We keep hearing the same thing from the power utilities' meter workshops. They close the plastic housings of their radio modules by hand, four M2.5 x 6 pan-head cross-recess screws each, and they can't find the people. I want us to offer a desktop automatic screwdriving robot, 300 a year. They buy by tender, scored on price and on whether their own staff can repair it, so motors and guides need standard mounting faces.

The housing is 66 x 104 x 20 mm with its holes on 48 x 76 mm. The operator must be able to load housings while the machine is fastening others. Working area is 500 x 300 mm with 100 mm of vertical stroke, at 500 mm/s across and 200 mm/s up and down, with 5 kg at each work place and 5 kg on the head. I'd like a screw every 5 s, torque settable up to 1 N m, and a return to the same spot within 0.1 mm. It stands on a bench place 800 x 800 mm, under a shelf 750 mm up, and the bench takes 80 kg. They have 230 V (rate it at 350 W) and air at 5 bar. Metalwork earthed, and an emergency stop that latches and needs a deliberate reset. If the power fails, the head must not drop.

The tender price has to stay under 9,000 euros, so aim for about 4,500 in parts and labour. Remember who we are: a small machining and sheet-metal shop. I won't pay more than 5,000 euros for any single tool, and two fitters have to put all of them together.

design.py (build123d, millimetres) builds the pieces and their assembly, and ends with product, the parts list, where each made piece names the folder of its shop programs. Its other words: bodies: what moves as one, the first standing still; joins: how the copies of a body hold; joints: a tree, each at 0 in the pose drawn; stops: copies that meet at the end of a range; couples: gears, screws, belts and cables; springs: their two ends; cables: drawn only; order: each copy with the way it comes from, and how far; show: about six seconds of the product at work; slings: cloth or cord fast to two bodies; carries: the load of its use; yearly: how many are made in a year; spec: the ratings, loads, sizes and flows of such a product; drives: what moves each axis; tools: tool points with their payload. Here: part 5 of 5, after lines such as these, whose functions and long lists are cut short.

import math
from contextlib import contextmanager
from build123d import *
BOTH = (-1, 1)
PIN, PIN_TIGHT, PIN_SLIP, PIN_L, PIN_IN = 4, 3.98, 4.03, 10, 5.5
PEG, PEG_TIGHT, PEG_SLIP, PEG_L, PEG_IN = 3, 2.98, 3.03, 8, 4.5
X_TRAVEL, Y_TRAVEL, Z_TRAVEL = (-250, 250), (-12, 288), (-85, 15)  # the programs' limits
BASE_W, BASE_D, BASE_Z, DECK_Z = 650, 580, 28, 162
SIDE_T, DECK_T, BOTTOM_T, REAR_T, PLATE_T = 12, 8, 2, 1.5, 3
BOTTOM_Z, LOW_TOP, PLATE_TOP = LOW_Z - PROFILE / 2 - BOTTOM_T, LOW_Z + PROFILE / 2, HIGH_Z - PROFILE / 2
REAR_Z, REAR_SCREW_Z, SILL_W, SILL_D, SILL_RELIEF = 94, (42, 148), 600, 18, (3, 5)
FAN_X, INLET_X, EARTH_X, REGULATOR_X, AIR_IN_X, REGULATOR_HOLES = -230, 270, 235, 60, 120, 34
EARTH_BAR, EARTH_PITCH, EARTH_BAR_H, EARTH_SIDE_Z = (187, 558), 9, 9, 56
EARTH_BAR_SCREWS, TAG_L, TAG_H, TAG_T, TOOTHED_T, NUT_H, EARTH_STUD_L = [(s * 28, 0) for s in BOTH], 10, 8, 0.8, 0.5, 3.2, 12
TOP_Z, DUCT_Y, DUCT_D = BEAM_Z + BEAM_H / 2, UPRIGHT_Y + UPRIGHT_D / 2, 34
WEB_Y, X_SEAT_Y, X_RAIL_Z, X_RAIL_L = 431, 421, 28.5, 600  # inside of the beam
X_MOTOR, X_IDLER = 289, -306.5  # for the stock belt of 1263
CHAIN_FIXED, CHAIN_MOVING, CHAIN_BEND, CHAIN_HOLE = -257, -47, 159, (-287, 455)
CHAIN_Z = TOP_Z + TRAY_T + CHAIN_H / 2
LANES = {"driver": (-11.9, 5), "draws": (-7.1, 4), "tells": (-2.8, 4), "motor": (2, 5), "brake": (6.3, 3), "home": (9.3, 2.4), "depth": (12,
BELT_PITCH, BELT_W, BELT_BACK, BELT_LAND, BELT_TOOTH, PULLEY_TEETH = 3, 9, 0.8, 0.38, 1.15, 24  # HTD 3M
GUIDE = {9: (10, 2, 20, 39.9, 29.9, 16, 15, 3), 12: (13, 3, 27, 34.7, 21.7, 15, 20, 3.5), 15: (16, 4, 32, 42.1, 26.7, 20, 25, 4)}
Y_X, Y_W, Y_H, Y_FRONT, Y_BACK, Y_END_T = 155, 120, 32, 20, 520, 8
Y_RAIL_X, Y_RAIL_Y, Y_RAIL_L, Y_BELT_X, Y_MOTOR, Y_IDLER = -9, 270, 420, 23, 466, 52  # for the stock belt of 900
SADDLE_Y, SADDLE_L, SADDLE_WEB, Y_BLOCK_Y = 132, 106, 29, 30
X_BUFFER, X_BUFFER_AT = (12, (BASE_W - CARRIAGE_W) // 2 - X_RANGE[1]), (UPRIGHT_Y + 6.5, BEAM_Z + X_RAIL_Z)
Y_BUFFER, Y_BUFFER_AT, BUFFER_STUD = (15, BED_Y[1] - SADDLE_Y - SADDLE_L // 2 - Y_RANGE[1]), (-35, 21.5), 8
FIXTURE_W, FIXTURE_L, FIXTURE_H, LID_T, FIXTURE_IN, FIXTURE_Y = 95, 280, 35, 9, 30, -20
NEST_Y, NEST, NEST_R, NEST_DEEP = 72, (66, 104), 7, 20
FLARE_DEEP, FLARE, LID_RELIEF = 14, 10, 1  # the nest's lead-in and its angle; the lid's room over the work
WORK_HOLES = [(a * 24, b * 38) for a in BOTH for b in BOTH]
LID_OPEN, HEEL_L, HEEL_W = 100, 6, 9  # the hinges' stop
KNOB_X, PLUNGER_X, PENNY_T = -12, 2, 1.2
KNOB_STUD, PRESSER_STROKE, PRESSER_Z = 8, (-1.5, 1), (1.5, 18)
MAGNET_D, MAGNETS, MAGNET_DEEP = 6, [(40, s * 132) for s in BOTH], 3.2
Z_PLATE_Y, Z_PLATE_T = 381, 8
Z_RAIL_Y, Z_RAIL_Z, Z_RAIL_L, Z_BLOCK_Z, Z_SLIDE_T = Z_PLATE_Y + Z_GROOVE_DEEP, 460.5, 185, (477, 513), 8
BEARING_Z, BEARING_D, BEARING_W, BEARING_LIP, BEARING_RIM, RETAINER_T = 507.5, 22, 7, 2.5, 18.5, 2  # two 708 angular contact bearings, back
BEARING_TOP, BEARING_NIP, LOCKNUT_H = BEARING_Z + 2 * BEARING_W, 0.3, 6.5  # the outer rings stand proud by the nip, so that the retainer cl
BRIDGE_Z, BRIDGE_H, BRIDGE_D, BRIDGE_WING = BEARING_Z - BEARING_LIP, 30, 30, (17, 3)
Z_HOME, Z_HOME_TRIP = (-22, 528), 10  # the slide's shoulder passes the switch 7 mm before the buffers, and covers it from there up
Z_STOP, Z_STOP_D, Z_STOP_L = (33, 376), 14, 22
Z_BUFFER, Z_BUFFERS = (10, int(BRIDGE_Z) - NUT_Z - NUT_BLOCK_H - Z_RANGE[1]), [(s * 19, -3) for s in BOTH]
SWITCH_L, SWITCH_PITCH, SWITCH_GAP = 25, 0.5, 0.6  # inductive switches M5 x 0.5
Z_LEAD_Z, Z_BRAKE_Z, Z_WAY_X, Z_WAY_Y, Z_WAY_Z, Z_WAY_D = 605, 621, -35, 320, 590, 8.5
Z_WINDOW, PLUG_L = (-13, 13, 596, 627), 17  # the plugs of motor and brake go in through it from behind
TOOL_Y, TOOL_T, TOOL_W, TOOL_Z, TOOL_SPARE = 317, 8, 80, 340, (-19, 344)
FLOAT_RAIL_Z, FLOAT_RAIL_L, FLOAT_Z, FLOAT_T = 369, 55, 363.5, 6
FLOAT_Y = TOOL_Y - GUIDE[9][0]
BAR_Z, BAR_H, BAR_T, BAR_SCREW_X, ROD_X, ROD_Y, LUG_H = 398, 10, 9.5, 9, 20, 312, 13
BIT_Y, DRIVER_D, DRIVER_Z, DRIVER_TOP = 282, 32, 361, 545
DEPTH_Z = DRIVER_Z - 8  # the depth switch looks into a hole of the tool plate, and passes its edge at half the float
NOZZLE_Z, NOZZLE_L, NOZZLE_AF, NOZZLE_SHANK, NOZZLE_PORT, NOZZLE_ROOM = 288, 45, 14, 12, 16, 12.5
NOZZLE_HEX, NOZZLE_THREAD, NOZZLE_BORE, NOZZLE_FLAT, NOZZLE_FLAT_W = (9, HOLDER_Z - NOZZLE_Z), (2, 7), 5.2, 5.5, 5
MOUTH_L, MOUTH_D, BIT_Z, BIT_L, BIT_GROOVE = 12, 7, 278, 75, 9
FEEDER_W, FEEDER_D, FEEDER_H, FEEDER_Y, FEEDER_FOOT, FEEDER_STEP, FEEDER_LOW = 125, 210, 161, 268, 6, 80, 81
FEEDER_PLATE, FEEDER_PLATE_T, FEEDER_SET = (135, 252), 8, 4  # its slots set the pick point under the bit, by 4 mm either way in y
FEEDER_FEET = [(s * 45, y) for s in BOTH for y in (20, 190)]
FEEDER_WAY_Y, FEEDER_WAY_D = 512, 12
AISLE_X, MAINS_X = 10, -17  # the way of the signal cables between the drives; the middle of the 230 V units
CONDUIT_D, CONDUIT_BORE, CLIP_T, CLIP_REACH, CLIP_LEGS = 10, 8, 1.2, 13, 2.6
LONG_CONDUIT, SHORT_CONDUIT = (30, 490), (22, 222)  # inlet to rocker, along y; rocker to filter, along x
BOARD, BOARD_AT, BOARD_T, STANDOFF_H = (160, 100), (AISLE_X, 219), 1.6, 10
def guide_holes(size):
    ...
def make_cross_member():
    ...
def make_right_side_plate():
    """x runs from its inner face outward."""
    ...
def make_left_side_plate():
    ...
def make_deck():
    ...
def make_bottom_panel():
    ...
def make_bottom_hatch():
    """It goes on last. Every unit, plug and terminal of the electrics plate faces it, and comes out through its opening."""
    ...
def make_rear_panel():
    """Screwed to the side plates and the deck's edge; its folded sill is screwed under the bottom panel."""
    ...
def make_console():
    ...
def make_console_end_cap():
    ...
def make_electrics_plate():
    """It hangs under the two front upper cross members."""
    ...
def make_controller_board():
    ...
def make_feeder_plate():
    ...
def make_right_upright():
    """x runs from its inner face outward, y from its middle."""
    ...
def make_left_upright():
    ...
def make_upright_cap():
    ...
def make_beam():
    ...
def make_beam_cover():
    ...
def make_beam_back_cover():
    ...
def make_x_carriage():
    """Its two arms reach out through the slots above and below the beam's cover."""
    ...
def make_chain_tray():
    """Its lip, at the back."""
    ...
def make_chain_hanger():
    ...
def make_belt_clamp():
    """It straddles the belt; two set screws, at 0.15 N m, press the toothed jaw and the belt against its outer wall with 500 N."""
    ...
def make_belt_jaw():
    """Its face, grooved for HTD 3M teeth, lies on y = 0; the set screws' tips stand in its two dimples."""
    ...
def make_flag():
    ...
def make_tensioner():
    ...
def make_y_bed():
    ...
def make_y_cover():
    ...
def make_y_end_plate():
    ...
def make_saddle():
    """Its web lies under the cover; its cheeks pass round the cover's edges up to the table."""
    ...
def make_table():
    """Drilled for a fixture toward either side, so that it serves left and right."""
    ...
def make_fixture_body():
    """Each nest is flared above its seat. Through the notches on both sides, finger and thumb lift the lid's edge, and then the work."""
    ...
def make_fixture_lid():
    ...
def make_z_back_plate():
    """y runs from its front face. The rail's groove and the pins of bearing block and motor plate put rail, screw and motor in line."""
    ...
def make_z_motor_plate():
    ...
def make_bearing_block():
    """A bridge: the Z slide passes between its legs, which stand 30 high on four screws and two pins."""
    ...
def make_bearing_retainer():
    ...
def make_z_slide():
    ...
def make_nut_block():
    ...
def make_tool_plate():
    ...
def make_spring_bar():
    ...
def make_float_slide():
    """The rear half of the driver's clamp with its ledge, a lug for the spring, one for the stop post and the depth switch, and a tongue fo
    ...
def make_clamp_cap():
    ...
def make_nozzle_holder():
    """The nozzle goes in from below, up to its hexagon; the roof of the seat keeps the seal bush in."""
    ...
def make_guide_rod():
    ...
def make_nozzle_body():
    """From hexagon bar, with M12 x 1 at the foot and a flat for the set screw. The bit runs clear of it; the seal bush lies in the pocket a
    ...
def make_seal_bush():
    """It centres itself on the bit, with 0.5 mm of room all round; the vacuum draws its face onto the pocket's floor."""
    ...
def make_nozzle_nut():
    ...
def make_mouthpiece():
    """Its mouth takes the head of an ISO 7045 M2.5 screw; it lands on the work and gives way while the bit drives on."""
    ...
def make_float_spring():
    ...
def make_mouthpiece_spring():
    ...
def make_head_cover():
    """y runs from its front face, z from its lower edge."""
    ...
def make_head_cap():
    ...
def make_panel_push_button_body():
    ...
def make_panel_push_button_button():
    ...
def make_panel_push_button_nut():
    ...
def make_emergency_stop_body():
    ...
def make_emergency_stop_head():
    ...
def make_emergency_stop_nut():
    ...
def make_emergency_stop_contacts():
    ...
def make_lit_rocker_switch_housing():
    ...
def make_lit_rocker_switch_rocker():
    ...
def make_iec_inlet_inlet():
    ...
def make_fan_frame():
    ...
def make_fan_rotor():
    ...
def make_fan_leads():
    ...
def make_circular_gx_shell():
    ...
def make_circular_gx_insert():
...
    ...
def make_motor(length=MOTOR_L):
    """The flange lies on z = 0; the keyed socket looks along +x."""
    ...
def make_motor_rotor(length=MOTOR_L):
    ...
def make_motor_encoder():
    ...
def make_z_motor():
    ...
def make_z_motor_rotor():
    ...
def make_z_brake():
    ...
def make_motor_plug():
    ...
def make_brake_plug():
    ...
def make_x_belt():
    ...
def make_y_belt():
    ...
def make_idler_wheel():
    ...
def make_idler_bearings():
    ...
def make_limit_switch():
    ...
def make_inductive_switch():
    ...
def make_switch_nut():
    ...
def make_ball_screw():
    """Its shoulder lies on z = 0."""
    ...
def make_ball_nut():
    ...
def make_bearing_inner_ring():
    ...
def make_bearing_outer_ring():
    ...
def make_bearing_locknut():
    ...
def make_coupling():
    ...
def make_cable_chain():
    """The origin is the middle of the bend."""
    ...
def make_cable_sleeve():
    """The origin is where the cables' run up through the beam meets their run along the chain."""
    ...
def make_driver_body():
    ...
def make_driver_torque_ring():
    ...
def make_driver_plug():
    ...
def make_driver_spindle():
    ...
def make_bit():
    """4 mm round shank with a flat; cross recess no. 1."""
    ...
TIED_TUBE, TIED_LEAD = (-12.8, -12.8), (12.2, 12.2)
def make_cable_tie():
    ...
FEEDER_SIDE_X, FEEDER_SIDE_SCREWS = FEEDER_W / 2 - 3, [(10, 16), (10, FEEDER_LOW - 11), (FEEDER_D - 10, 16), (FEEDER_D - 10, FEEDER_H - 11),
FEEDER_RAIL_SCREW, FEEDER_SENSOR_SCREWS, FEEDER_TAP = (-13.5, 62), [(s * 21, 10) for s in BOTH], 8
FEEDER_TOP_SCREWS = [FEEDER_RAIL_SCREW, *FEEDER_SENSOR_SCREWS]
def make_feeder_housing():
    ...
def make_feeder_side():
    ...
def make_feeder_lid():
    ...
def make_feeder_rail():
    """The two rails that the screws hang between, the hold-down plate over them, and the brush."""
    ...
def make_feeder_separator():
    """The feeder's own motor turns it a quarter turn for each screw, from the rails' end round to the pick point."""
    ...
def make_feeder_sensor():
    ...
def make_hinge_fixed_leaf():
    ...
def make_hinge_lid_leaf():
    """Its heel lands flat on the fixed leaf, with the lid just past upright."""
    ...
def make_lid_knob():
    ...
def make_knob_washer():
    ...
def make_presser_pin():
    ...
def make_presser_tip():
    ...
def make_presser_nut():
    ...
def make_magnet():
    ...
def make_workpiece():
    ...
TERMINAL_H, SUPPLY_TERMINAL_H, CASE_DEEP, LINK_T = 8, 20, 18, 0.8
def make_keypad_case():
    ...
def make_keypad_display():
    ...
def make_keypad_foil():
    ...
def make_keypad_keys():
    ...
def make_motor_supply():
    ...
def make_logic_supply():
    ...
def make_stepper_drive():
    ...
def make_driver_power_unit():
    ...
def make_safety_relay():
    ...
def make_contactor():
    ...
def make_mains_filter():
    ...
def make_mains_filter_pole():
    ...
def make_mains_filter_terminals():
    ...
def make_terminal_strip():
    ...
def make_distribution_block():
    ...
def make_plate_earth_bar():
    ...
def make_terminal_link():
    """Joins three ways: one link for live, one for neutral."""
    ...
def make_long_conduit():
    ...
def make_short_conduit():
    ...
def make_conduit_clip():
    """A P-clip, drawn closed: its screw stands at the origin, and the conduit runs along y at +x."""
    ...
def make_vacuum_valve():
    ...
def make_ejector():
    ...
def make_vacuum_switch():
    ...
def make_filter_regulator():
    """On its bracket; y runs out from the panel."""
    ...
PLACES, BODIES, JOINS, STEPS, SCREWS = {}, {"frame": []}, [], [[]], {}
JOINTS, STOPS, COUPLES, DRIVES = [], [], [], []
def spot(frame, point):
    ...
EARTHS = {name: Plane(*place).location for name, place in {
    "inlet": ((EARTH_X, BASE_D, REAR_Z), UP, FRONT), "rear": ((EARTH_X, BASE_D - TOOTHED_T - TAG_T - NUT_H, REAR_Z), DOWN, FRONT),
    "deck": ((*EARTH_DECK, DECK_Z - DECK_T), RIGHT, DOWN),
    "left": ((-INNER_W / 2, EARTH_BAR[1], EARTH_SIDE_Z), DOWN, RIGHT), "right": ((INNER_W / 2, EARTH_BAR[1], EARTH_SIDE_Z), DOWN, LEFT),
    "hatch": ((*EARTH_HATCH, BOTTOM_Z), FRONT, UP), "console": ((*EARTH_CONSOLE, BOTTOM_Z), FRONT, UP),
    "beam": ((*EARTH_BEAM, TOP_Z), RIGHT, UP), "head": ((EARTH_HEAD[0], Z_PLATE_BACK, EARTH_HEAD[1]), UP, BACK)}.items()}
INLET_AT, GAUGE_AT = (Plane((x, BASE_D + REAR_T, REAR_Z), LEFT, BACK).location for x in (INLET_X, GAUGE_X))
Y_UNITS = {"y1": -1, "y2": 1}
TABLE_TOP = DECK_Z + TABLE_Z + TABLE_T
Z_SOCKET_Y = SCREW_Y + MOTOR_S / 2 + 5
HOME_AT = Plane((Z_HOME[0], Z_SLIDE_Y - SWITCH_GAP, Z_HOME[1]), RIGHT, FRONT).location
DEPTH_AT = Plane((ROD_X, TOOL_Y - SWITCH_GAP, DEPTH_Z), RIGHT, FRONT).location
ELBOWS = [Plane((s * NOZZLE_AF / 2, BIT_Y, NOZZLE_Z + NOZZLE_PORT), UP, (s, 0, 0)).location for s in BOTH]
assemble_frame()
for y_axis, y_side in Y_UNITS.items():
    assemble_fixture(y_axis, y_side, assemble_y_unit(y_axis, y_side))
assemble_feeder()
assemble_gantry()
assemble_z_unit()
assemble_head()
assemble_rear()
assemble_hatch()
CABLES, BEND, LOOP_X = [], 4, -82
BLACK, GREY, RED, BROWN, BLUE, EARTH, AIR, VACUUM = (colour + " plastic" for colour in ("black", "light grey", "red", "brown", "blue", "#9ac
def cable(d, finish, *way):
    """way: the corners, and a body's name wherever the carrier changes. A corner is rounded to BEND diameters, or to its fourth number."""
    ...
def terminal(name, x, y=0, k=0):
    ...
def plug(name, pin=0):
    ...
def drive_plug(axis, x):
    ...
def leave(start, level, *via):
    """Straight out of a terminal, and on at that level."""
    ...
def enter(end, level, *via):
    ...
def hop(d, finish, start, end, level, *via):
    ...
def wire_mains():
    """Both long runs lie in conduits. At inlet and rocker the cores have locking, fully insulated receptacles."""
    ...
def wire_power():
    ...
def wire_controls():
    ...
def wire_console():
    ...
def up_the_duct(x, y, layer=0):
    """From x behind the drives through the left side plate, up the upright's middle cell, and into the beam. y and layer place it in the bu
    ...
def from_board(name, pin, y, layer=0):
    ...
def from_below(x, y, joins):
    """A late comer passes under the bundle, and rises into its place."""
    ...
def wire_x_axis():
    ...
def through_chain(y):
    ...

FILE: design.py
def wire_head():
    def into_head(x, y, z, lane):
        return [*through_chain(y), (LOOP_X + 4, lane, z), (x, lane, z)]

    def round_head(y, k):
        return [*through_chain(y), (LOOP_X - 6, 462 + y, 578 - 3 * k, 30), (-62, 395, 596 - 5 * k, 50), "float", (-56 - 2 * (k == 3), 304 - 3 * k - 3 * (k == 3), 640 - 6 * k, 50)]

    home, depth, under = *(spot(at, (0, 0, SWITCH_L)) for at in (HOME_AT, DEPTH_AT)), REAR_Z - 21
    y, d = LANES["motor"]
    cable(d, GREY, start := drive_plug("z", 25), (start[0], 385, start[2]), (start[0], 420, under), *from_below(start[0], y, -280), *into_head(0, y, Z_LEAD_Z, 457), (0, Z_SOCKET_Y + PLUG_L, Z_LEAD_Z))
    y, d = LANES["brake"]
    cable(d, GREY, *leave(start := plug("brake"), REAR_Z - 14, (AISLE_X - 25, start[1])), *up_the_duct(AISLE_X - 25, y), *into_head(0, y, Z_BRAKE_Z, 462), (0, Z_SOCKET_Y + PLUG_L, Z_BRAKE_Z))
    y, d = LANES["earth"]  # from the beam, which is earthed through its joints, to the head's back plate
    lane, (fixed, moving) = CHAIN_HOLE[1] + y, (spot(EARTHS[name], (TAG_L, 0, TOOTHED_T + TAG_H)) for name in ("beam", "head"))
    cable(d, EARTH, fixed, (*fixed[:2], TOP_Z + 24), (CHAIN_FIXED - 11, lane, CHAIN_Z), *through_chain(y)[2:], (LOOP_X + 10, lane, moving[2]), (moving[0], lane, moving[2]), moving)
    y, d = LANES["home"]
    cable(d, GREY, *from_board("head switches", -2, y), *into_head(Z_WAY_X, y, Z_WAY_Z, 465), (Z_WAY_X, Z_WAY_Y, Z_WAY_Z), (Z_WAY_X, Z_WAY_Y, home[2] + 16), (home[0], Z_WAY_Y, home[2]), home)
    y, d = LANES["depth"]  # tied to the driver, it crosses the Z stroke in the loop of the driver's cable, outside the cover
    tied = (TIED_LEAD[0], BIT_Y + TIED_LEAD[1])
    cable(d, GREY, *from_board("head switches", 2, y), *round_head(y, 3), (*tied, 612, 30), (*tied, 430), (30, BIT_Y - 10, 390), (30, BIT_Y - 10, DEPTH_Z), (depth[0], depth[1] - 8, DEPTH_Z), depth)
    y, d = LANES["driver"]
    cable(d, GREY, *leave(terminal("Driver power unit", -40, 20), 59, (-270, 310)), (-270, 360, 76), *up_the_duct(-270, y), *round_head(y, 0), (0, BIT_Y, 630, 40), (0, BIT_Y, DRIVER_TOP + 26))
    left, right = (spot(port, (PUSH_IN_ELBOW_REACH - PUSH_IN_ELBOW_INSERT, 0, PUSH_IN_ELBOW_AXIS_H)) for port in ELBOWS)
    tied = (TIED_TUBE[0], BIT_Y + TIED_TUBE[1])
    ends = [[(*tied, 615, 40), (*tied, 420, 60), (-14.5, BIT_Y - 19, 385, 60), (-14.5, BIT_Y - 19, 352), (*left[:2], 330), left],
            [(5, BIT_Y - 12, 612, 60), (38, BIT_Y - 2, 537, 150), (49, BIT_Y, 450, 200), (36, BIT_Y, 355, 60), (*right[:2], 332), right]]
    draws, tells = leave(terminal("Ejector", 14), under, (285, 270)), [port := spot(GAUGE_AT, (7, 0, -CASE_DEEP - TERMINAL_H)), (port[0], 530, REAR_Z), (port[0], 490, under)]
    for k, (start, (y, d)) in enumerate(((draws, LANES["draws"]), (tells, LANES["tells"]))):  # one tube draws, the other tells that a screw hangs on
        cable(d, VACUUM, *start, *from_below(start[-1][0], y, -120), *round_head(y, k + 1), *ends[k])


def pipe_air():
    port, end = (REGULATOR_X + 32, BASE_D + REAR_T + 26, REAR_Z), terminal("Vacuum valve", 2)
    cable(6, AIR, port, (AIR_IN_X, *port[1:]), (AIR_IN_X, 430, REAR_Z), (150, 370, REAR_Z - 10), *enter(end, 60, (150, 320)))
    hop(6, AIR, terminal("Vacuum valve", 20), terminal("Ejector", -14), 60)


wire_mains()
wire_power()
wire_controls()
wire_console()
wire_x_axis()
wire_head()
pipe_air()


# What each piece is

AL, PROFILE_AL, SHEET_AL, STEEL = "aluminium 6061-T6", "aluminium 6063-T6", "aluminium 5052-H32", "steel DC01"
WHITE, ORANGE = "#e6e9f3 paint", "#d2401a plastic"  # the paint is masked where pieces of gantry, head and Y units bear on one another, on the side plates and on the deck, and on the deck under the feeder's plate, for their earth
MADE = {
    (PROFILE_AL, "aluminium"): ["Cross member"],
    (PROFILE_AL, WHITE): ["Console", "Left upright", "Right upright", "Beam", "Beam cover", "Y bed", "Y cover"],
    (AL, WHITE): ["Left side plate", "Right side plate", "Deck", "Y end plate"],
    (AL, "aluminium"): ["Feeder plate", "X carriage", "Belt clamp", "Belt jaw", "Saddle", "Table", "Z back plate", "Z motor plate", "Bearing block", "Z slide", "Nut block", "Tool plate", "Spring bar", "Float slide", "Clamp cap", "Nozzle holder"],
    (SHEET_AL, WHITE): ["Upright cap", "Head cap", "Bottom panel", "Bottom hatch"],
    (SHEET_AL, "#2b2e33 paint"): ["Console end cap"],
    (STEEL, WHITE): ["Rear panel", "Beam back cover", "Head cover", "Chain tray"],
    ("mild steel S235", WHITE): ["Chain hanger"],
    (SHEET_AL, "aluminium"): ["Electrics plate"],
    ("mild steel S235", "zinc steel"): ["Tensioner"],
    (STEEL, "zinc steel"): ["Flag", "Bearing retainer"],
    ("phenolic laminate", ORANGE): ["Fixture body", "Fixture lid"],
    ("stainless steel 303", "stainless steel"): ["Guide rod", "Mouthpiece"],
    ("brass C360", "nickel"): ["Nozzle body", "Nozzle nut"],
    ("PTFE", "white plastic"): ["Seal bush"],
    ("spring steel", "blackened steel"): ["Float spring"],
    ("stainless steel 304", "stainless steel"): ["Mouthpiece spring"],
    ("FR4", "green plastic"): ["Controller board"],
}


def thread(male, d, pitch, z0, z1, x=0, y=0):
    return {"male": male, "d": d, "pitch": pitch, "from": [x, y, z0], "to": [x, y, z1]}


def bought(name, **pieces):
    """The pieces of one unit as it is sold: material, finish, grams, and threads if it has any."""
    return {piece.replace("_", " "): {"bought": name, "material": material, "finish": finish, "grams": grams, **({"threads": threads} if threads else {})} for piece, (material, finish, grams, *threads) in pieces.items()}


def guide_threads(size):
    return [thread(False, 3, 0.5, GUIDE[size][0], GUIDE[size][0] - GUIDE[size][7], x, y) for x, y in guide_holes(size)]


def switch_thread(x, y0, y1, z):
    return {"male": False, "d": 5, "pitch": SWITCH_PITCH, "from": [x, y0, z], "to": [x, y1, z]}


def feeder_threads():
    sides = [{"male": False, "d": 3, "pitch": 0.5, "from": [s * FEEDER_SIDE_X, y, z], "to": [s * (FEEDER_SIDE_X - FEEDER_TAP), y, z]} for s in BOTH for y, z in FEEDER_SIDE_SCREWS]
    return sides + [thread(False, 4, 0.7, 0, 10, x, y) for x, y in FEEDER_FEET] + [thread(False, 3, 0.5, FEEDER_LOW, FEEDER_LOW - FEEDER_TAP, x, y) for x, y in FEEDER_TOP_SCREWS]


GROUND = ("bearing steel", "ground steel")
PIECES = {
    **{name: {"folder": name.lower().replace(" ", "_"), "material": material, "finish": finish} for (material, finish), names in MADE.items() for name in names},
    **{name: {"bought": size} for name, size in SCREWS.items()},
    "Nut": {"bought": "ISO4032 M4"},
    "Lock nut": {"bought": "ISO10511 M4"},
    "Idler nut": {"bought": "ISO7040 M5"},
    "Presser nut": {"bought": "ISO4035 M4"},
    "Washer": {"bought": "ISO7089 M4"},
    "Feeder washer": {"bought": "ISO7089 M5"},
    "Clinch nut": {"bought": "CLINCH M4"},
    "Standoff": {"bought": f"STANDOFF M3x{STANDOFF_H}"},
    "Earth stud": {"bought": f"STUD M4x{EARTH_STUD_L}"},
    "Dowel": {"bought": "ISO2338 6x14"},
    "Locating pin": {"bought": f"ISO2338 {PIN}x{PIN_L}"},
    "Holder pin": {"bought": f"ISO2338 {PEG}x{PEG_L}"},
    "Magnet": {"bought": f"MAGNET {MAGNET_D}x3"},
    **bought("sealed angular contact ball bearing 708, 8 x 22 x 7, 30 degrees, faces ground for a preloaded pair, 1.45 kN of thrust", Bearing_inner_ring=(*GROUND, 4), Bearing_outer_ring=(*GROUND, 8)),
    "Panel push button body": {"bought": "panel push button 19 mm, momentary, flush, 5 A", "material": "stainless steel 304", "finish": "stainless steel", "grams": 21.6, "threads": [{"male": True, "d": 19, "pitch": 1, "from": [0.0, 0.0, 0.0], "to": [0.0, 0.0, -16.0]}]},
    "Panel push button button": {"bought": "panel push button 19 mm, momentary, flush, 5 A", "material": "stainless steel 304", "finish": "stainless steel", "grams": 3.6},
    "Panel push button nut": {"bought": "panel push button 19 mm, momentary, flush, 5 A", "material": "nickel brass", "finish": "nickel", "grams": 4.2, "threads": [{"male": False, "d": 19, "pitch": 1, "from": [0.0, 0.0, -2.0], "to": [0.0, 0.0, -5.0]}]},
    "Emergency stop button body": {"bought": "emergency stop button 22 mm, 30 mm head, twist release, 2 NC", "material": "pa6", "finish": "black plastic", "grams": 14, "threads": [{"male": True, "d": 22, "pitch": 1.5, "from": [0.0, 0.0, -13.0], "to": [0.0, 0.0, -0.5]}]},
    "Emergency stop button head": {"bought": "emergency stop button 22 mm, 30 mm head, twist release, 2 NC", "material": "pa6", "finish": "red plastic", "grams": 9},
    "Emergency stop button nut": {"bought": "emergency stop button 22 mm, 30 mm head, twist release, 2 NC", "material": "pa6", "finish": "grey plastic", "grams": 4, "threads": [{"male": False, "d": 22, "pitch": 1.5, "from": [0.0, 0.0, -8.122], "to": [0.0, 0.0, -2.024]}]},
    "Emergency stop button contacts": {"bought": "emergency stop button 22 mm, 30 mm head, twist release, 2 NC", "material": "pa6", "finish": "grey plastic", "grams": 28},
    "Lit rocker switch housing": {"bought": "lit rocker switch 32 x 25, cut-out 30.2 x 22.2, 2-pole, 16 A, 230 V", "material": "pa66", "finish": "black plastic", "grams": 12.0},
    "Lit rocker switch rocker": {"bought": "lit rocker switch 32 x 25, cut-out 30.2 x 22.2, 2-pole, 16 A, 230 V", "material": "pc", "finish": "red plastic", "grams": 4.0},
    "Iec appliance inlet": {"bought": "IEC appliance inlet C14, 10 A, with fuse, snap-in, 1.5 mm panel", "material": "pa6", "finish": "black plastic", "grams": 17},
    "Axial fan frame": {"bought": "axial fan 80 x 80 x 25, 24 V, 64 m3/h", "material": "pbt, glass-filled", "finish": "black plastic", "grams": 43.5},
    "Axial fan rotor": {"bought": "axial fan 80 x 80 x 25, 24 V, 64 m3/h", "material": "pbt, glass-filled, on a steel ring magnet", "finish": "dark grey plastic", "grams": 30.0},
    "Axial fan leads": {"bought": "axial fan 80 x 80 x 25, 24 V, 64 m3/h", "material": "copper wire in pvc", "finish": "red and black plastic", "grams": 0.18},
    "Gx aviation connector shell": {"bought": "GX aviation connector, 16 mm panel socket, 4 pins, 125 V, 5 A", "material": "zinc alloy, nickel plated", "finish": "nickel", "grams": 9.6, "threads": [{"male": True, "d": 16, "pitch": 1, "from": [0.0, 0.0, 0.0], "to": [0.0, 0.0, 11.5]}]},
    "Gx aviation connector insert": {"bought": "GX aviation connector, 16 mm panel socket, 4 pins, 125 V, 5 A", "material": "phenolic", "finish": "black plastic", "grams": 1.2},
    "Gx aviation connector pins": {"bought": "GX aviation connector, 16 mm panel socket, 4 pins, 125 V, 5 A", "material": "brass, silver plated", "finish": "brass", "grams": 1.02},
    "Gx aviation connector nut": {"bought": "GX aviation connector, 16 mm panel socket, 4 pins, 125 V, 5 A", "material": "brass, nickel plated", "finish": "nickel", "grams": 1.4, "threads": [{"male": False, "d": 16, "pitch": 1, "from": [0.0, 0.0, 2.0], "to": [0.0, 0.0, 4.0]}]},
    "Push-in elbow stud": {"bought": "push-in elbow M5, 4 mm tube, swivelling, 10 bar", "material": "brass", "finish": "nickel", "grams": 2.5, "threads": [{"male": True, "d": 5, "pitch": 0.8, "from": [0.0, 0.0, 0.0], "to": [0.0, 0.0, -4.0]}]},
    "Push-in elbow body": {"bought": "push-in elbow M5, 4 mm tube, swivelling, 10 bar", "material": "pbt", "finish": "black plastic", "grams": 2.6},
    "Push-in elbow collar": {"bought": "push-in elbow M5, 4 mm tube, swivelling, 10 bar", "material": "pom", "finish": "blue plastic", "grams": 0.14},
    "Timing pulley": {"bought": "timing pulley HTD 3M, 24 teeth, 9 mm belt, bore 8", "material": "aluminium 6061", "finish": "aluminium", "grams": 14.3, "threads": [{"male": False, "d": 4, "pitch": 0.7, "from": [4.0, 0.0, 3.75], "to": [8.0, 0.0, 3.75]}, {"male": False, "d": 4, "pitch": 0.7, "from": [0.0, 4.0, 3.75], "to": [0.0, 8.0, 3.75]}]},
    "Stop post": {"bought": "male-female hexagon standoff M3 x 25 + 6, 5.5 across flats, brass", "material": "brass", "finish": "brass", "grams": 5.57, "threads": [{"male": True, "d": 3, "pitch": 0.5, "from": [0.0, 0.0, -0.75], "to": [0.0, 0.0, -6.0]}, {"male": False, "d": 3, "pitch": 0.5, "from": [0.0, 0.0, 25.0], "to": [0.0, 0.0, 19.0]}]},
    **bought("sliding nut with spring ball for 30 x 30 profile, slot 8, M5", Slot_nut=("steel", "zinc steel", 8, thread(False, 5, 0.8, 1.5, -4.7))),
    **bought("sliding nut for 30 x 30 profile, slot 8, M8", Foot_nut=("steel", "zinc steel", 7, thread(False, 8, 1.25, 1.5, -4.7))),
    **bought("die-cast corner bracket 28 x 28 x 20", Corner_bracket=("aluminium", "aluminium", 14)),
    **bought("machine foot 56 with rubber pad, stud M8 x 10, 150 kg", Foot=("steel", "chrome", 190, thread(True, 8, 1.25, BOTTOM_Z, BOTTOM_Z + 10)), Foot_pad=("rubber NBR", "black rubber", 11)),
    **bought("polyurethane buffer {} x {}, 90 Shore A, steel-faced, stud M4".format(*X_BUFFER), X_buffer=("polyurethane", "black rubber", 6, thread(True, 4, 0.7, 0, -BUFFER_STUD))),
    **bought("polyurethane buffer {} x {}, 90 Shore A, stud M4".format(*Y_BUFFER), Y_buffer=("polyurethane", "black rubber", 9, thread(True, 4, 0.7, 0, -BUFFER_STUD))),
    **bought("polyurethane buffer {} x {}, 90 Shore A, stud M4".format(*Z_BUFFER), Z_buffer=("polyurethane", "black rubber", 2, thread(True, 4, 0.7, 0, -BUFFER_STUD))),
    **bought(f"polyurethane sleeve on a steel tube, 8 x {Z_STOP_D} x {Z_STOP_L}", Stop_sleeve=("polyurethane", "black rubber", 7)),
    **bought("sliding nut for 30 x 30 profile, slot 8, M4", Clip_nut=("steel", "zinc steel", 8, thread(False, 4, 0.7, 1.5, -4.7))),
    **bought("nylon P-clip 10 mm, 10 wide, M4, black", Conduit_clip=("PA6", "black plastic", 0.85)),
    **bought(f"insulating conduit {CONDUIT_D} x {CONDUIT_BORE}, {LONG_CONDUIT[1] - LONG_CONDUIT[0]} long", Long_conduit=("PVC", "grey plastic", 18)),
    **bought(f"insulating conduit {CONDUIT_D} x {CONDUIT_BORE}, {SHORT_CONDUIT[1] - SHORT_CONDUIT[0]} long", Short_conduit=("PVC", "grey plastic", 8)),
    **bought("braided cable sleeve 25, 30 long", Cable_sleeve=("PET", "#23252c plastic", 1)),
    **bought("serrated lock washer DIN 6798 A 4.3", Toothed_washer=("spring steel", "zinc steel", 0.15)),
    **bought("brass earth bar, 5 ways, 8 x 9 x 66", Earth_bar=("brass", "brass", 38, *[thread(False, 4, 0.7, 0, EARTH_BAR_H, x, y) for x, y in EARTH_BAR_SCREWS])),
    **bought("square bearing locknut M8 x 1, 14 across, with locking screw on a brass pad", Bearing_locknut=("steel", "blackened steel", 5.5, thread(False, 8, 1, 0, LOCKNUT_H))),
    **bought(f"push-in sleeve grommet {FEEDER_WAY_D} x {DECK_T}", Deck_grommet=("rubber", "black rubber", 0.5)),
    **bought("open grommet 10 x 7", Grommet=("rubber", "black rubber", 0.6)),
    **bought(f"push-in sleeve grommet {DUCT_D} x 6", Duct_grommet=("rubber", "black rubber", 1.2)),
    **bought(f"push-in sleeve grommet {Z_WAY_D} x {Z_PLATE_T}", Lead_grommet=("rubber", "black rubber", 0.3)),
    **bought("crimp ring tag M4, 1 to 2.5 mm2", Earth_tag=("copper", "tin", 1)),
    **bought(f"guide rail MGN12, {X_RAIL_L} long", X_rail=(*GROUND, 390)),
    **bought(f"guide rail MGN15, {Y_RAIL_L} long", Y_rail=(*GROUND, 445)),
    **bought(f"guide rail MGN12, {Z_RAIL_L} long", Z_rail=(*GROUND, 112)),
    **bought(f"guide rail MGN9, {FLOAT_RAIL_L} long", Float_rail=(*GROUND, 21)),
    **bought("recirculating ball guide block MGN9H, 2.55 kN", Guide_block_9=(*GROUND, 26, *guide_threads(9))),
    **bought("recirculating ball guide block MGN12C, 2.84 kN", Guide_block_12=(*GROUND, 34, *guide_threads(12))),
    **bought("recirculating ball guide block MGN15C, 4.61 kN", Guide_block_15=(*GROUND, 59, *guide_threads(15))),
    **bought("closed-loop stepper motor 57 x 56, 1.2 N m, 2.8 A, 1000 line encoder", Motor=("laminated steel", "black paint", 500), Motor_rotor=("steel", "ground steel", 220), Motor_encoder=("PBT", "dark grey plastic", 50)),
    **bought("stepper motor 57 x 51, 1 N m, 2.8 A, with 24 V spring-applied brake 1 N m", Z_motor=("laminated steel", "black paint", 440), Z_motor_rotor=("steel", "ground steel", 190), Z_brake=("steel", "zinc steel", 270)),
    **bought("keyed push-on plug, 4 poles, 5 A", Motor_plug=("PA6", "white plastic", 4)),
    **bought("keyed push-on plug, 2 poles, 3 A", Brake_plug=("PA6", "white plastic", 2)),
    **bought(f"toothed belt HTD {2 * (X_MOTOR - X_IDLER) + PULLEY_TEETH * BELT_PITCH:g}-3M-9, corded, 100 N", X_belt=("rubber", "black rubber", 28)),
    **bought(f"toothed belt HTD {2 * (Y_MOTOR - Y_IDLER) + PULLEY_TEETH * BELT_PITCH}-3M-9, corded, 100 N", Y_belt=("rubber", "black rubber", 20)),
    **bought("toothed idler HTD 3M, 24 teeth, on two 625-2Z ball bearings", Idler_wheel=("aluminium 6061", "aluminium", 7), Idler_bearings=(*GROUND, 12)),
    **bought("slot photoelectric switch 5 mm, NPN, 24 V, with plug", Limit_switch=("PBT", "black plastic", 3)),
    **bought("inductive switch M5 x 0.5, 25 long, 1 mm on all metals, NPN, 24 V", Inductive_switch=("stainless steel", "stainless steel", 4, thread(True, 5, SWITCH_PITCH, 0, SWITCH_L - 3))),
    **bought("sensor locknut M5 x 0.5, 7 across flats", Switch_nut=("brass", "nickel", 0.5, thread(False, 5, SWITCH_PITCH, 0, 2.5))),
    **bought("rolled ball screw 12 x 10 with flanged nut, thread 142 long", Ball_screw=(*GROUND, 126, thread(True, 8, 1, 2 * BEARING_W - 0.5, 2 * BEARING_W + LOCKNUT_H)), Ball_nut=(*GROUND, 105)),
    **bought("flexible clamp coupling 20 x 25, bores 6 and 8, 2 N m", Coupling=("aluminium", "aluminium", 16)),
    **bought("energy chain 15 x 37 inside, R 49, with end brackets", Cable_chain=("PA6", "#23252c plastic", 190)),
    **bought("electric screwdriver 32 mm: brushless motor 30 V 50 W, planetary gear, 1000 rpm, clutch 0.1 to 1.2 N m, ball-lock chuck with bit PH1 4 x 75",
             Bit=("tool steel", "blackened steel", 7), Driver_body=("aluminium", "#3d1720 paint", 480), Driver_torque_ring=("steel", "chrome", 30), Driver_plug=("zinc", "nickel", 18), Driver_spindle=("steel", "ground steel", 30)),
    **bought("nylon tie 3.6 wide", Cable_tie=("PA6", "white plastic", 0.6)),
    **bought("automatic screw feeder for robots, M1 to M5, 24 V 10 W, ready signal", Feeder_housing=("steel", "#d3d6e4 paint", 2250, *feeder_threads()), Feeder_side=("steel", "#464c63 paint", 200),
             Feeder_lid=("PC", "#aab2c4 plastic", 28), Feeder_rail=("steel", "blackened steel", 190), Feeder_separator=("stainless steel", "stainless steel", 11), Feeder_sensor=("PBT", "black plastic", 15)),
    **bought(f"butt hinge 28 x 18 x 1.5 with a stop at {LID_OPEN} degrees, half-hard stainless, pin 2", Hinge_fixed_leaf=("stainless steel", "stainless steel", 4.5), Hinge_lid_leaf=("stainless steel", "stainless steel", 3.8)),
    **bought("pull knob 7 x 12 on a stud M4", Lid_knob=("steel", "black plastic", 4, thread(True, 4, 0.7, 0, -KNOB_STUD))),
    **bought("mudguard washer 4.3 x 16", Knob_washer=("stainless steel", "stainless steel", 1.8)),
    **bought("sprung presser pin M4 x 26, 3 N, stroke 2.5", Presser_pin=("stainless steel", "stainless steel", 1, thread(True, 4, 0.7, *PRESSER_Z)), Presser_tip=("stainless steel", "stainless steel", 1)),
    **bought("customer's housing 66 x 104 x 20", Workpiece=("ABS", "#c9ccd4 plastic", 60)),
    **bought("program keypad with LED display, 5 V, serial, snap-in", Keypad_case=("ABS", "#9a98b8 plastic", 55), Keypad_display=("acrylic", "#1c1430 plastic", 0.3), Keypad_foil=("PET", "#6fb2f0 plastic", 1), Keypad_keys=("PET", "#86606a plastic", 1)),
    **bought("switching power supply 230 V to 48 V 350 W, 7.3 A, on mounting brackets", Motor_supply=("aluminium", "aluminium", 760)),
    **bought("switching power supply 230 V to 24 V 108 W, 4.5 A, on mounting brackets", Logic_supply=("aluminium", "aluminium", 340)),
    **bought("stepper driver 24 to 50 V, 5 A peak, with encoder and enable inputs", Stepper_drive=("aluminium", "black paint", 280)),
    **bought("screwdriver power supply 48 V to 30 V 180 W, 6 A, start input and torque signal", Driver_power_unit=("steel", "dark grey paint", 420)),
    **bought("two-channel safety relay 24 V, monitored manual reset, feedback loop, three contacts 6 A", Safety_relay=("PA6-GF30 V0", "#e8c21c plastic", 190)),
    **bought("mini contactor, coil 24 V 3 W with suppressor, three poles 48 V DC 16 A, one mirror contact", Contactor=("PA6-GF30 V0", "grey plastic", 220)),
    **bought("distribution block, 6 ways of two poles, 48 V 15 A", Distribution_block=("PA6 V0", "grey plastic", 50)),
    **bought("brass earth bar with two feet, 5 ways", Plate_earth_bar=("brass", "brass", 50)),
    **bought("mains filter 250 V 6 A", Mains_filter=("steel", "tin", 120), Mains_filter_terminals=("PA6 V0", "green plastic", 11), Mains_filter_pole=("brass", "brass", 2)),
    **bought("terminal block, 6 ways linked in threes, 450 V 15 A", Terminal_strip=("PA6 V0", "grey plastic", 45), Terminal_link=("brass", "brass", 2)),
    **bought("air valve 3/2, solenoid 24 V 3 W, push-in 6", Vacuum_valve=("aluminium", "aluminium", 105)),
    **bought("vacuum ejector 0.7 mm with filter and silencer, push-in 6 and 4", Ejector=("PBT", "black plastic", 35)),
    **bought("vacuum switch 0 to -100 kPa, NPN, 24 V, push-in 4, snap-in", Vacuum_switch=("PBT", "grey plastic", 40)),
    **bought("air filter-regulator with gauge and bracket, 0.05 to 0.8 MPa, push-in 8 and 6", Filter_regulator=("aluminium", "grey paint", 260)),
}
for flexible in ("X belt", "Y belt", "Cable chain", "Cable sleeve", "Cable tie", "Conduit clip"):  # the chain is stiff links on pins, and folds one way only
    PIECES[flexible]["flexible"] = True
PIECES["Workpiece"]["prop"] = True
PIECES["Nozzle body"]["threads"] = [thread(True, 12, 1, *NOZZLE_THREAD)]
PIECES["Nozzle nut"]["threads"] = [thread(False, 12, 1, *NOZZLE_THREAD)]
PIECES["Bearing block"]["threads"] = [switch_thread(Z_HOME[0], BRIDGE_WING[1], BRIDGE_D / 2, Z_HOME[1] - BEARING_Z)]
PIECES["Fixture lid"]["threads"] = [thread(False, 4, 0.7, LID_T, LID_RELIEF, x, s * NEST_Y) for x in (KNOB_X, PLUNGER_X) for s in BOTH]
PIECES["Guide rod"]["threads"] = [thread(True, 4, 0.7, -1.5, -7.5)]
PIECES["Float slide"]["threads"] = [thread(False, 4, 0.7, 0, -LUG_H, -ROD_X, ROD_Y - BIT_Y), switch_thread(ROD_X, FLOAT_Y - FLOAT_T - BIT_Y, TOOL_Y - SWITCH_GAP - BIT_Y, DEPTH_Z - DRIVER_Z)]


SCREW_L, SCREW_TURNS, SEATING, FLOAT_SEATED = 6, 13, 3.8, 5  # M2.5 x 6; how far mouthpiece and float are pushed in when it is home


def fasten(axis, hole, count, **meanwhile):
    """One cycle: pick a screw at the feeder, set it on a hole of the work, load the float, and let the spring feed it while the bit turns."""
    x, y = Y_UNITS[axis] * (Y_X - FIXTURE_IN + hole[0]), BIT_Y - (SADDLE_Y + FIXTURE_Y - NEST_Y + hole[1])
    pick = DECK_Z + FEEDER_PLATE_T + FEEDER_LOW + 2.5 - (NOZZLE_Z - MOUTH_L)
    home = TABLE_TOP + FIXTURE_H - SEATING - (NOZZLE_Z - MOUTH_L)
    return [{"move": {"z": pick}, "seconds": 0.3}, {"move": {"z": Z_TRAVEL[1]}, "seconds": 0.3}, {"move": {"x": x, axis: y, "separator": 90 * count, **meanwhile}, "seconds": 0.8},
            {"move": {"z": home + SCREW_L}, "seconds": 0.4}, {"move": {"z": home - FLOAT_SEATED, "float": FLOAT_SEATED + SCREW_L}, "seconds": 0.2},
            {"move": {"float": FLOAT_SEATED, "mouthpiece": SEATING, "spindle": 360 * SCREW_TURNS * count}, "seconds": 0.8, "steady": True},
            {"move": {"z": Z_TRAVEL[1], "float": 0, "mouthpiece": 0}, "seconds": 0.4}, {"move": {"x": 0}, "seconds": 0.5}]


if __name__ == "__main__":
    def copies(piece, shape):
        return [place * shape for place in PLACES[piece]]

    assembly = Compound(children=[
        *copies("Left side plate", make_left_side_plate()),  # Left side plate
        *copies("Duct grommet", make_duct_grommet()),  # Duct grommet
        *copies("Cross member", make_cross_member()),  # Cross member
        *copies("Slot nut", make_slot_nut()),  # Slot nut
        *copies("Clip nut", make_clip_nut()),  # Clip nut
        *copies("Foot nut", make_foot_nut()),  # Foot nut
        *copies("Right side plate", make_right_side_plate()),  # Right side plate
        *copies("Cap screw M8x20", make_cap_screw(8, 20)),  # Cap screw M8x20
        *copies("Corner bracket", make_corner_bracket()),  # Corner bracket
        *copies("Cap screw M5x12", make_cap_screw(5, 12)),  # Cap screw M5x12
        *copies("Cap screw M5x10", make_cap_screw(5, 10)),  # Cap screw M5x10
        *copies("Toothed washer", make_toothed_washer()),  # Toothed washer
        *copies("Earth tag", make_earth_tag()),  # Earth tag
        *copies("Button screw M4x8", make_button_screw(4, 8)),  # Button screw M4x8
        *copies("Short conduit", make_short_conduit()),  # Short conduit
        *copies("Conduit clip", make_conduit_clip()),  # Conduit clip
        *copies("Washer", make_washer()),  # Washer
        *copies("Button screw M4x10", make_button_screw(4, 10)),  # Button screw M4x10
        *copies("Electrics plate", make_electrics_plate()),  # Electrics plate
        *copies("Standoff", make_standoff()),  # Standoff
        *copies("Deck grommet", make_deck_grommet()),  # Deck grommet
        *copies("Button screw M5x10", make_button_screw(5, 10)),  # Button screw M5x10
        *copies("Long conduit", make_long_conduit()),  # Long conduit
        *copies("Motor supply", make_motor_supply()),  # Motor supply
        *copies("Logic supply", make_logic_supply()),  # Logic supply
        *copies("Stepper drive", make_stepper_drive()),  # Stepper drive
        *copies("Driver power unit", make_driver_power_unit()),  # Driver power unit
        *copies("Safety relay", make_safety_relay()),  # Safety relay
        *copies("Contactor", make_contactor()),  # Contactor
        *copies("Distribution block", make_distribution_block()),  # Distribution block
        *copies("Mains filter", make_mains_filter()),  # Mains filter
        *copies("Mains filter terminals", make_mains_filter_terminals()),  # Mains filter terminals
        *copies("Mains filter pole", make_mains_filter_pole()),  # Mains filter pole
        *copies("Terminal strip", make_terminal_strip()),  # Terminal strip
        *copies("Terminal link", make_terminal_link()),  # Terminal link
        *copies("Plate earth bar", make_plate_earth_bar()),  # Plate earth bar
        *copies("Vacuum valve", make_vacuum_valve()),  # Vacuum valve
        *copies("Ejector", make_ejector()),  # Ejector
        *copies("Button screw M3x6", make_button_screw(3, 6)),  # Button screw M3x6
        *copies("Controller board", make_controller_board()),  # Controller board
        *copies("Bottom panel", make_bottom_panel()),  # Bottom panel
        *copies("Clinch nut", make_clinch_nut()),  # Clinch nut
        *copies("Earth bar", make_earth_bar()),  # Earth bar
        *copies("Foot", make_foot()),  # Foot
        *copies("Foot pad", make_foot_pad()),  # Foot pad
        *copies("Console", make_console()),  # Console
        *copies("Nut", make_nut()),  # Nut
        *copies("Panel push button body", make_panel_push_button_body()),  # Panel push button body
        *copies("Panel push button button", make_panel_push_button_button()),  # Panel push button button
        *copies("Panel push button nut", make_panel_push_button_nut()),  # Panel push button nut
        *copies("Emergency stop button body", make_emergency_stop_body()),  # Emergency stop button body
        *copies("Emergency stop button head", make_emergency_stop_head()),  # Emergency stop button head
        *copies("Emergency stop button nut", make_emergency_stop_nut()),  # Emergency stop button nut
        *copies("Emergency stop button contacts", make_emergency_stop_contacts()),  # Emergency stop button contacts
        *copies("Keypad case", make_keypad_case()),  # Keypad case
        *copies("Keypad display", make_keypad_display()),  # Keypad display
        *copies("Keypad foil", make_keypad_foil()),  # Keypad foil
        *copies("Keypad keys", make_keypad_keys()),  # Keypad keys
        *copies("Lit rocker switch housing", make_lit_rocker_switch_housing()),  # Lit rocker switch housing
        *copies("Lit rocker switch rocker", make_lit_rocker_switch_rocker()),  # Lit rocker switch rocker
        *copies("Gx aviation connector shell", make_circular_gx_shell()),  # Gx aviation connector shell
        *copies("Gx aviation connector insert", make_circular_gx_insert()),  # Gx aviation connector insert
        *copies("Gx aviation connector pins", make_circular_gx_pins()),  # Gx aviation connector pins
        *copies("Gx aviation connector nut", make_circular_gx_nut()),  # Gx aviation connector nut
        *copies("Console end cap", make_console_end_cap()),  # Console end cap
        *copies("Deck", make_deck()),  # Deck
        *copies("Locating pin", make_locating_pin()),  # Locating pin
        *copies("Countersunk screw M5x16", make_countersunk_screw(5, 16)),  # Countersunk screw M5x16
        *copies("Y bed", make_y_bed()),  # Y bed
        *copies("Y rail", make_y_rail()),  # Y rail
        *copies("Cap screw M3x12", make_cap_screw(3, 12)),  # Cap screw M3x12
        *copies("Guide block 15", make_guide_block_15()),  # Guide block 15
        *copies("Limit switch", make_limit_switch()),  # Limit switch
        *copies("Motor", make_motor()),  # Motor
        *copies("Motor rotor", make_motor_rotor()),  # Motor rotor
        *copies("Motor encoder", make_motor_encoder()),  # Motor encoder
        *copies("Timing pulley", make_timing_pulley_pulley()),  # Timing pulley
        *copies("Set screw M4x4", make_set_screw(4, 4)),  # Set screw M4x4
        *copies("Cap screw M4x10", make_cap_screw(4, 10)),  # Cap screw M4x10
        *copies("Tensioner", make_tensioner()),  # Tensioner
        *copies("Countersunk screw M5x25", make_countersunk_screw(5, 25)),  # Countersunk screw M5x25
        *copies("Idler wheel", make_idler_wheel()),  # Idler wheel
        *copies("Idler bearings", make_idler_bearings()),  # Idler bearings
        *copies("Idler nut", make_idler_nut()),  # Idler nut
        *copies("Belt clamp", make_belt_clamp()),  # Belt clamp
        *copies("Belt jaw", make_belt_jaw()),  # Belt jaw
        *copies("Set screw M3x6", make_set_screw(3, 6)),  # Set screw M3x6
        *copies("Flag", make_flag()),  # Flag
        *copies("Y belt", make_y_belt()),  # Y belt
        *copies("Saddle", make_saddle()),  # Saddle
        *copies("Cap screw M3x6", make_cap_screw(3, 6)),  # Cap screw M3x6
        *copies("Cap screw M3x8", make_cap_screw(3, 8)),  # Cap screw M3x8
        *copies("Y buffer", make_y_buffer()),  # Y buffer
        *copies("Cap screw M5x18", make_cap_screw(5, 18)),  # Cap screw M5x18
        *copies("Y end plate", make_y_end_plate()),  # Y end plate
        *copies("Cap screw M4x12", make_cap_screw(4, 12)),  # Cap screw M4x12
        *copies("Y cover", make_y_cover()),  # Y cover
        *copies("Table", make_table()),  # Table
        *copies("Cap screw M3x10", make_cap_screw(3, 10)),  # Cap screw M3x10
        *copies("Dowel", make_dowel()),  # Dowel
        *copies("Fixture body", make_fixture_body()),  # Fixture body
        *copies("Cap screw M5x16", make_cap_screw(5, 16)),  # Cap screw M5x16
        *copies("Magnet", make_magnet()),  # Magnet
        *copies("Workpiece", make_workpiece()),  # Workpiece
        *copies("Fixture lid", make_fixture_lid()),  # Fixture lid
        *copies("Knob washer", make_knob_washer()),  # Knob washer
        *copies("Lid knob", make_lid_knob()),  # Lid knob
        *copies("Presser pin", make_presser_pin()),  # Presser pin
        *copies("Presser tip", make_presser_tip()),  # Presser tip
        *copies("Presser nut", make_presser_nut()),  # Presser nut
        *copies("Hinge fixed leaf", make_hinge_fixed_leaf()),  # Hinge fixed leaf
        *copies("Hinge lid leaf", make_hinge_lid_leaf()),  # Hinge lid leaf
        *copies("Button screw M3x8", make_button_screw(3, 8)),  # Button screw M3x8
        *copies("Feeder housing", make_feeder_housing()),  # Feeder housing
        *copies("Feeder lid", make_feeder_lid()),  # Feeder lid
        *copies("Feeder rail", make_feeder_rail()),  # Feeder rail
        *copies("Feeder sensor", make_feeder_sensor()),  # Feeder sensor
        *copies("Feeder separator", make_feeder_separator()),  # Feeder separator
        *copies("Feeder side", make_feeder_side()),  # Feeder side
        *copies("Button screw M3x20", make_button_screw(3, 20)),  # Button screw M3x20
        *copies("Feeder plate", make_feeder_plate()),  # Feeder plate
        *copies("Countersunk screw M4x16", make_countersunk_screw(4, 16)),  # Countersunk screw M4x16
        *copies("Feeder washer", make_feeder_washer()),  # Feeder washer
        *copies("Left upright", make_left_upright()),  # Left upright
        *copies("Beam", make_beam()),  # Beam
        *copies("X rail", make_x_rail()),  # X rail
        *copies("Guide block 12", make_guide_block_12()),  # Guide block 12
        *copies("X belt", make_x_belt()),  # X belt
        *copies("X carriage", make_x_carriage()),  # X carriage
        *copies("Right upright", make_right_upright()),  # Right upright
        *copies("X buffer", make_x_buffer()),  # X buffer
        *copies("Upright cap", make_upright_cap()),  # Upright cap
        *copies("Beam cover", make_beam_cover()),  # Beam cover
        *copies("Z back plate", make_z_back_plate()),  # Z back plate
        *copies("Z rail", make_z_rail()),  # Z rail
        *copies("Z slide", make_z_slide()),  # Z slide
        *copies("Stop sleeve", make_stop_sleeve()),  # Stop sleeve
        *copies("Cap screw M8x30", make_cap_screw(8, 30)),  # Cap screw M8x30
        *copies("Ball screw", make_ball_screw()),  # Ball screw
        *copies("Ball nut", make_ball_nut()),  # Ball nut
        *copies("Nut block", make_nut_block()),  # Nut block
        *copies("Cap screw M4x16", make_cap_screw(4, 16)),  # Cap screw M4x16
        *copies("Bearing block", make_bearing_block()),  # Bearing block

        *copies("Bearing outer ring", make_bearing_outer_ring()),  # Bearing outer ring
        *copies("Bearing inner ring", make_bearing_inner_ring()),  # Bearing inner ring
        *copies("Bearing retainer", make_bearing_retainer()),  # Bearing retainer
        *copies("Z buffer", make_z_buffer()),  # Z buffer
        *copies("Inductive switch", make_inductive_switch()),  # Inductive switch
        *copies("Switch nut", make_switch_nut()),  # Switch nut
        *copies("Bearing locknut", make_bearing_locknut()),  # Bearing locknut
        *copies("Coupling", make_coupling()),  # Coupling
        *copies("Z motor plate", make_z_motor_plate()),  # Z motor plate
        *copies("Lead grommet", make_lead_grommet()),  # Lead grommet
        *copies("Z motor", make_z_motor()),  # Z motor
        *copies("Z motor rotor", make_z_motor_rotor()),  # Z motor rotor
        *copies("Z brake", make_z_brake()),  # Z brake
        *copies("Tool plate", make_tool_plate()),  # Tool plate
        *copies("Float rail", make_float_rail()),  # Float rail
        *copies("Guide block 9", make_guide_block_9()),  # Guide block 9
        *copies("Float slide", make_float_slide()),  # Float slide
        *copies("Guide rod", make_guide_rod()),  # Guide rod
        *copies("Float spring", make_float_spring()),  # Float spring
        *copies("Spring bar", make_spring_bar()),  # Spring bar
        *copies("Stop post", make_post_standoff()),  # Stop post
        *copies("Lock nut", make_lock_nut()),  # Lock nut
        *copies("Nozzle holder", make_nozzle_holder()),  # Nozzle holder
        *copies("Holder pin", make_holder_pin()),  # Holder pin
        *copies("Nozzle body", make_nozzle_body()),  # Nozzle body
        *copies("Seal bush", make_seal_bush()),  # Seal bush
        *copies("Mouthpiece spring", make_mouthpiece_spring()),  # Mouthpiece spring
        *copies("Mouthpiece", make_mouthpiece()),  # Mouthpiece
        *copies("Nozzle nut", make_nozzle_nut()),  # Nozzle nut
        *copies("Push-in elbow stud", make_push_in_elbow_stud()),  # Push-in elbow stud
        *copies("Push-in elbow body", make_push_in_elbow_body()),  # Push-in elbow body
        *copies("Push-in elbow collar", make_push_in_elbow_collar()),  # Push-in elbow collar
        *copies("Set screw M4x6", make_set_screw(4, 6)),  # Set screw M4x6
        *copies("Cap screw M4x50", make_cap_screw(4, 50)),  # Cap screw M4x50
        *copies("Motor plug", make_motor_plug()),  # Motor plug
        *copies("Brake plug", make_brake_plug()),  # Brake plug
        *copies("Chain tray", make_chain_tray()),  # Chain tray
        *copies("Cable chain", make_cable_chain()),  # Cable chain
        *copies("Cable sleeve", make_cable_sleeve()),  # Cable sleeve
        *copies("Chain hanger", make_chain_hanger()),  # Chain hanger
        *copies("Head cover", make_head_cover()),  # Head cover
        *copies("Head cap", make_head_cap()),  # Head cap
        *copies("Beam back cover", make_beam_back_cover()),  # Beam back cover
        *copies("Driver body", make_driver_body()),  # Driver body
        *copies("Driver torque ring", make_driver_torque_ring()),  # Driver torque ring
        *copies("Driver plug", make_driver_plug()),  # Driver plug
        *copies("Driver spindle", make_driver_spindle()),  # Driver spindle
        *copies("Bit", make_bit()),  # Bit
        *copies("Clamp cap", make_clamp_cap()),  # Clamp cap
        *copies("Cap screw M4x20", make_cap_screw(4, 20)),  # Cap screw M4x20
        *copies("Cable tie", make_cable_tie()),  # Cable tie
        *copies("Rear panel", make_rear_panel()),  # Rear panel
        *copies("Earth stud", make_earth_stud()),  # Earth stud
        *copies("Iec appliance inlet", make_iec_inlet_inlet()),  # Iec appliance inlet
        *copies("Vacuum switch", make_vacuum_switch()),  # Vacuum switch
        *copies("Grommet", make_grommet()),  # Grommet
        *copies("Axial fan frame", make_fan_frame()),  # Axial fan frame
        *copies("Axial fan rotor", make_fan_rotor()),  # Axial fan rotor
        *copies("Axial fan leads", make_fan_leads()),  # Axial fan leads
        *copies("Button screw M4x12", make_button_screw(4, 12)),  # Button screw M4x12
        *copies("Filter regulator", make_filter_regulator()),  # Filter regulator
        *copies("Bottom hatch", make_bottom_hatch()),  # Bottom hatch
    ])

product = {
    "name": "Desktop screwdriving robot with two tables",
    "yearly": 300,
    "pieces": PIECES,
    "bodies": BODIES,
    "joins": JOINS,
    "joints": JOINTS,
    "couples": COUPLES,
    "drives": DRIVES,
    "tools": [{"on": "Tool plate-1", "at": [0, BIT_Y, BIT_Z], "payload_kg": 5}] + [{"on": f"Table-{k}", "at": [s * Y_X, SADDLE_Y, TABLE_TOP], "payload_kg": 5} for k, s in enumerate(BOTH, 1)],
    "stops": STOPS,
    "springs": [{"copy": "Float spring-1", "from": ["float", [-ROD_X, ROD_Y, DRIVER_Z]], "to": ["z slide", [-ROD_X, ROD_Y, BAR_Z]]},
                {"copy": "Mouthpiece spring-1", "from": ["mouthpiece", [0, BIT_Y, NOZZLE_Z + 2]], "to": ["float", [0, BIT_Y, NOZZLE_Z + NOZZLE_ROOM]]}],
    "slings": [["Cable chain-1", "frame", "carriage"]],  # an energy chain, screwed to both; it rolls between them and is never taut
    # 230 V, 1 mm2: inlet with a T 5 A fuse > long conduit > rocker (both poles) > short conduit > filter > terminal strip > logic supply and motor supply.
    # Earth: inlet > stud in the rear panel > earth bar on the bottom panel > both side plates, deck, and the bar on the electrics plate > both supplies, console, hatch. Gantry and Y units, 48 V at most: through their bare joint faces. Feeder: through its plate, on the bare deck. Head: a wire from the beam through the chain.
    # 48 V, 7.3 A: motor supply > contactor (both poles) > distribution block > four stepper drives (5 A peak) and driver power unit, each on its own red cable. 30 V, 6 A (5 A at 1.2 N m): driver power unit > screwdriver, through duct and chain.
    # 24 V, 4.5 A: logic supply > controller board (2 A fuse) > brake, valve, fan, feeder, switches, buttons, safety relay and contactor coil, and the pendant on a fuse of its own. 5 V, 0.5 A: the board's converter > its chips, keypad, drive inputs.
    # X, Y1, Y2 motors (2.8 A) and encoders: two black cables each to their drives, X's through the duct. Z motor: its drive, through duct and chain. Step, direction, enable, alarm: the board's "drive" plugs.
    # Z brake: output "brake", through duct and chain. Valve, screwdriver start: outputs "valve", "driver". Fan: plug "fan".
    # End switches: opto inputs "x switches", "y1 switches", "y2 switches". Z home and depth: "head switches", through duct and chain. Vacuum switch, feeder ready, torque reached: "vacuum", "feeder", "driver".
    # Z passes its home switch after every pick and every screw, which shows up lost steps; X and the working table move only while that switch is covered.
    # Stop button: two channels, four red wires, to the safety relay. Its first contact drops the contactor, which cuts the 48 V behind the supply; its second takes the 24 V from the brake and from the drives' enable; its third reports on "relay".
    # The relay pulls in again only when the reset button, wired straight to it through the contactor's mirror contact, is pressed and let go. Other buttons: opto inputs "left start", "buttons". Serial: "keypad"; RS-232: "pendant".
    "cables": CABLES,
    "order": STEPS[0],
    "show": fasten("y1", WORK_HOLES[2], 1) + fasten("y2", WORK_HOLES[2], 2, y1=0) + [{"move": {"y2": 0}, "seconds": 0.7}, {"move": {"z": 0}, "seconds": 0.2}],
    "carries": [{"on": [f"Fixture body-{k}"], "newtons": 50} for k in (1, 2)],
    "spec": {"grams": 63000, "size": [720, None, None], "volts": 230, "watts": 350,
             "flows": [{"of": "air", "bar": 0.8, "in": [0, BIT_Y, NOZZLE_Z - MOUTH_L + 0.5], "out": list(spot(port, (PUSH_IN_ELBOW_REACH - 1, 0, PUSH_IN_ELBOW_AXIS_H)))} for port in ELBOWS]},  # 0.8 bar below the air, not above it: the vacuum that holds the screw, whose head shuts the mouth
}
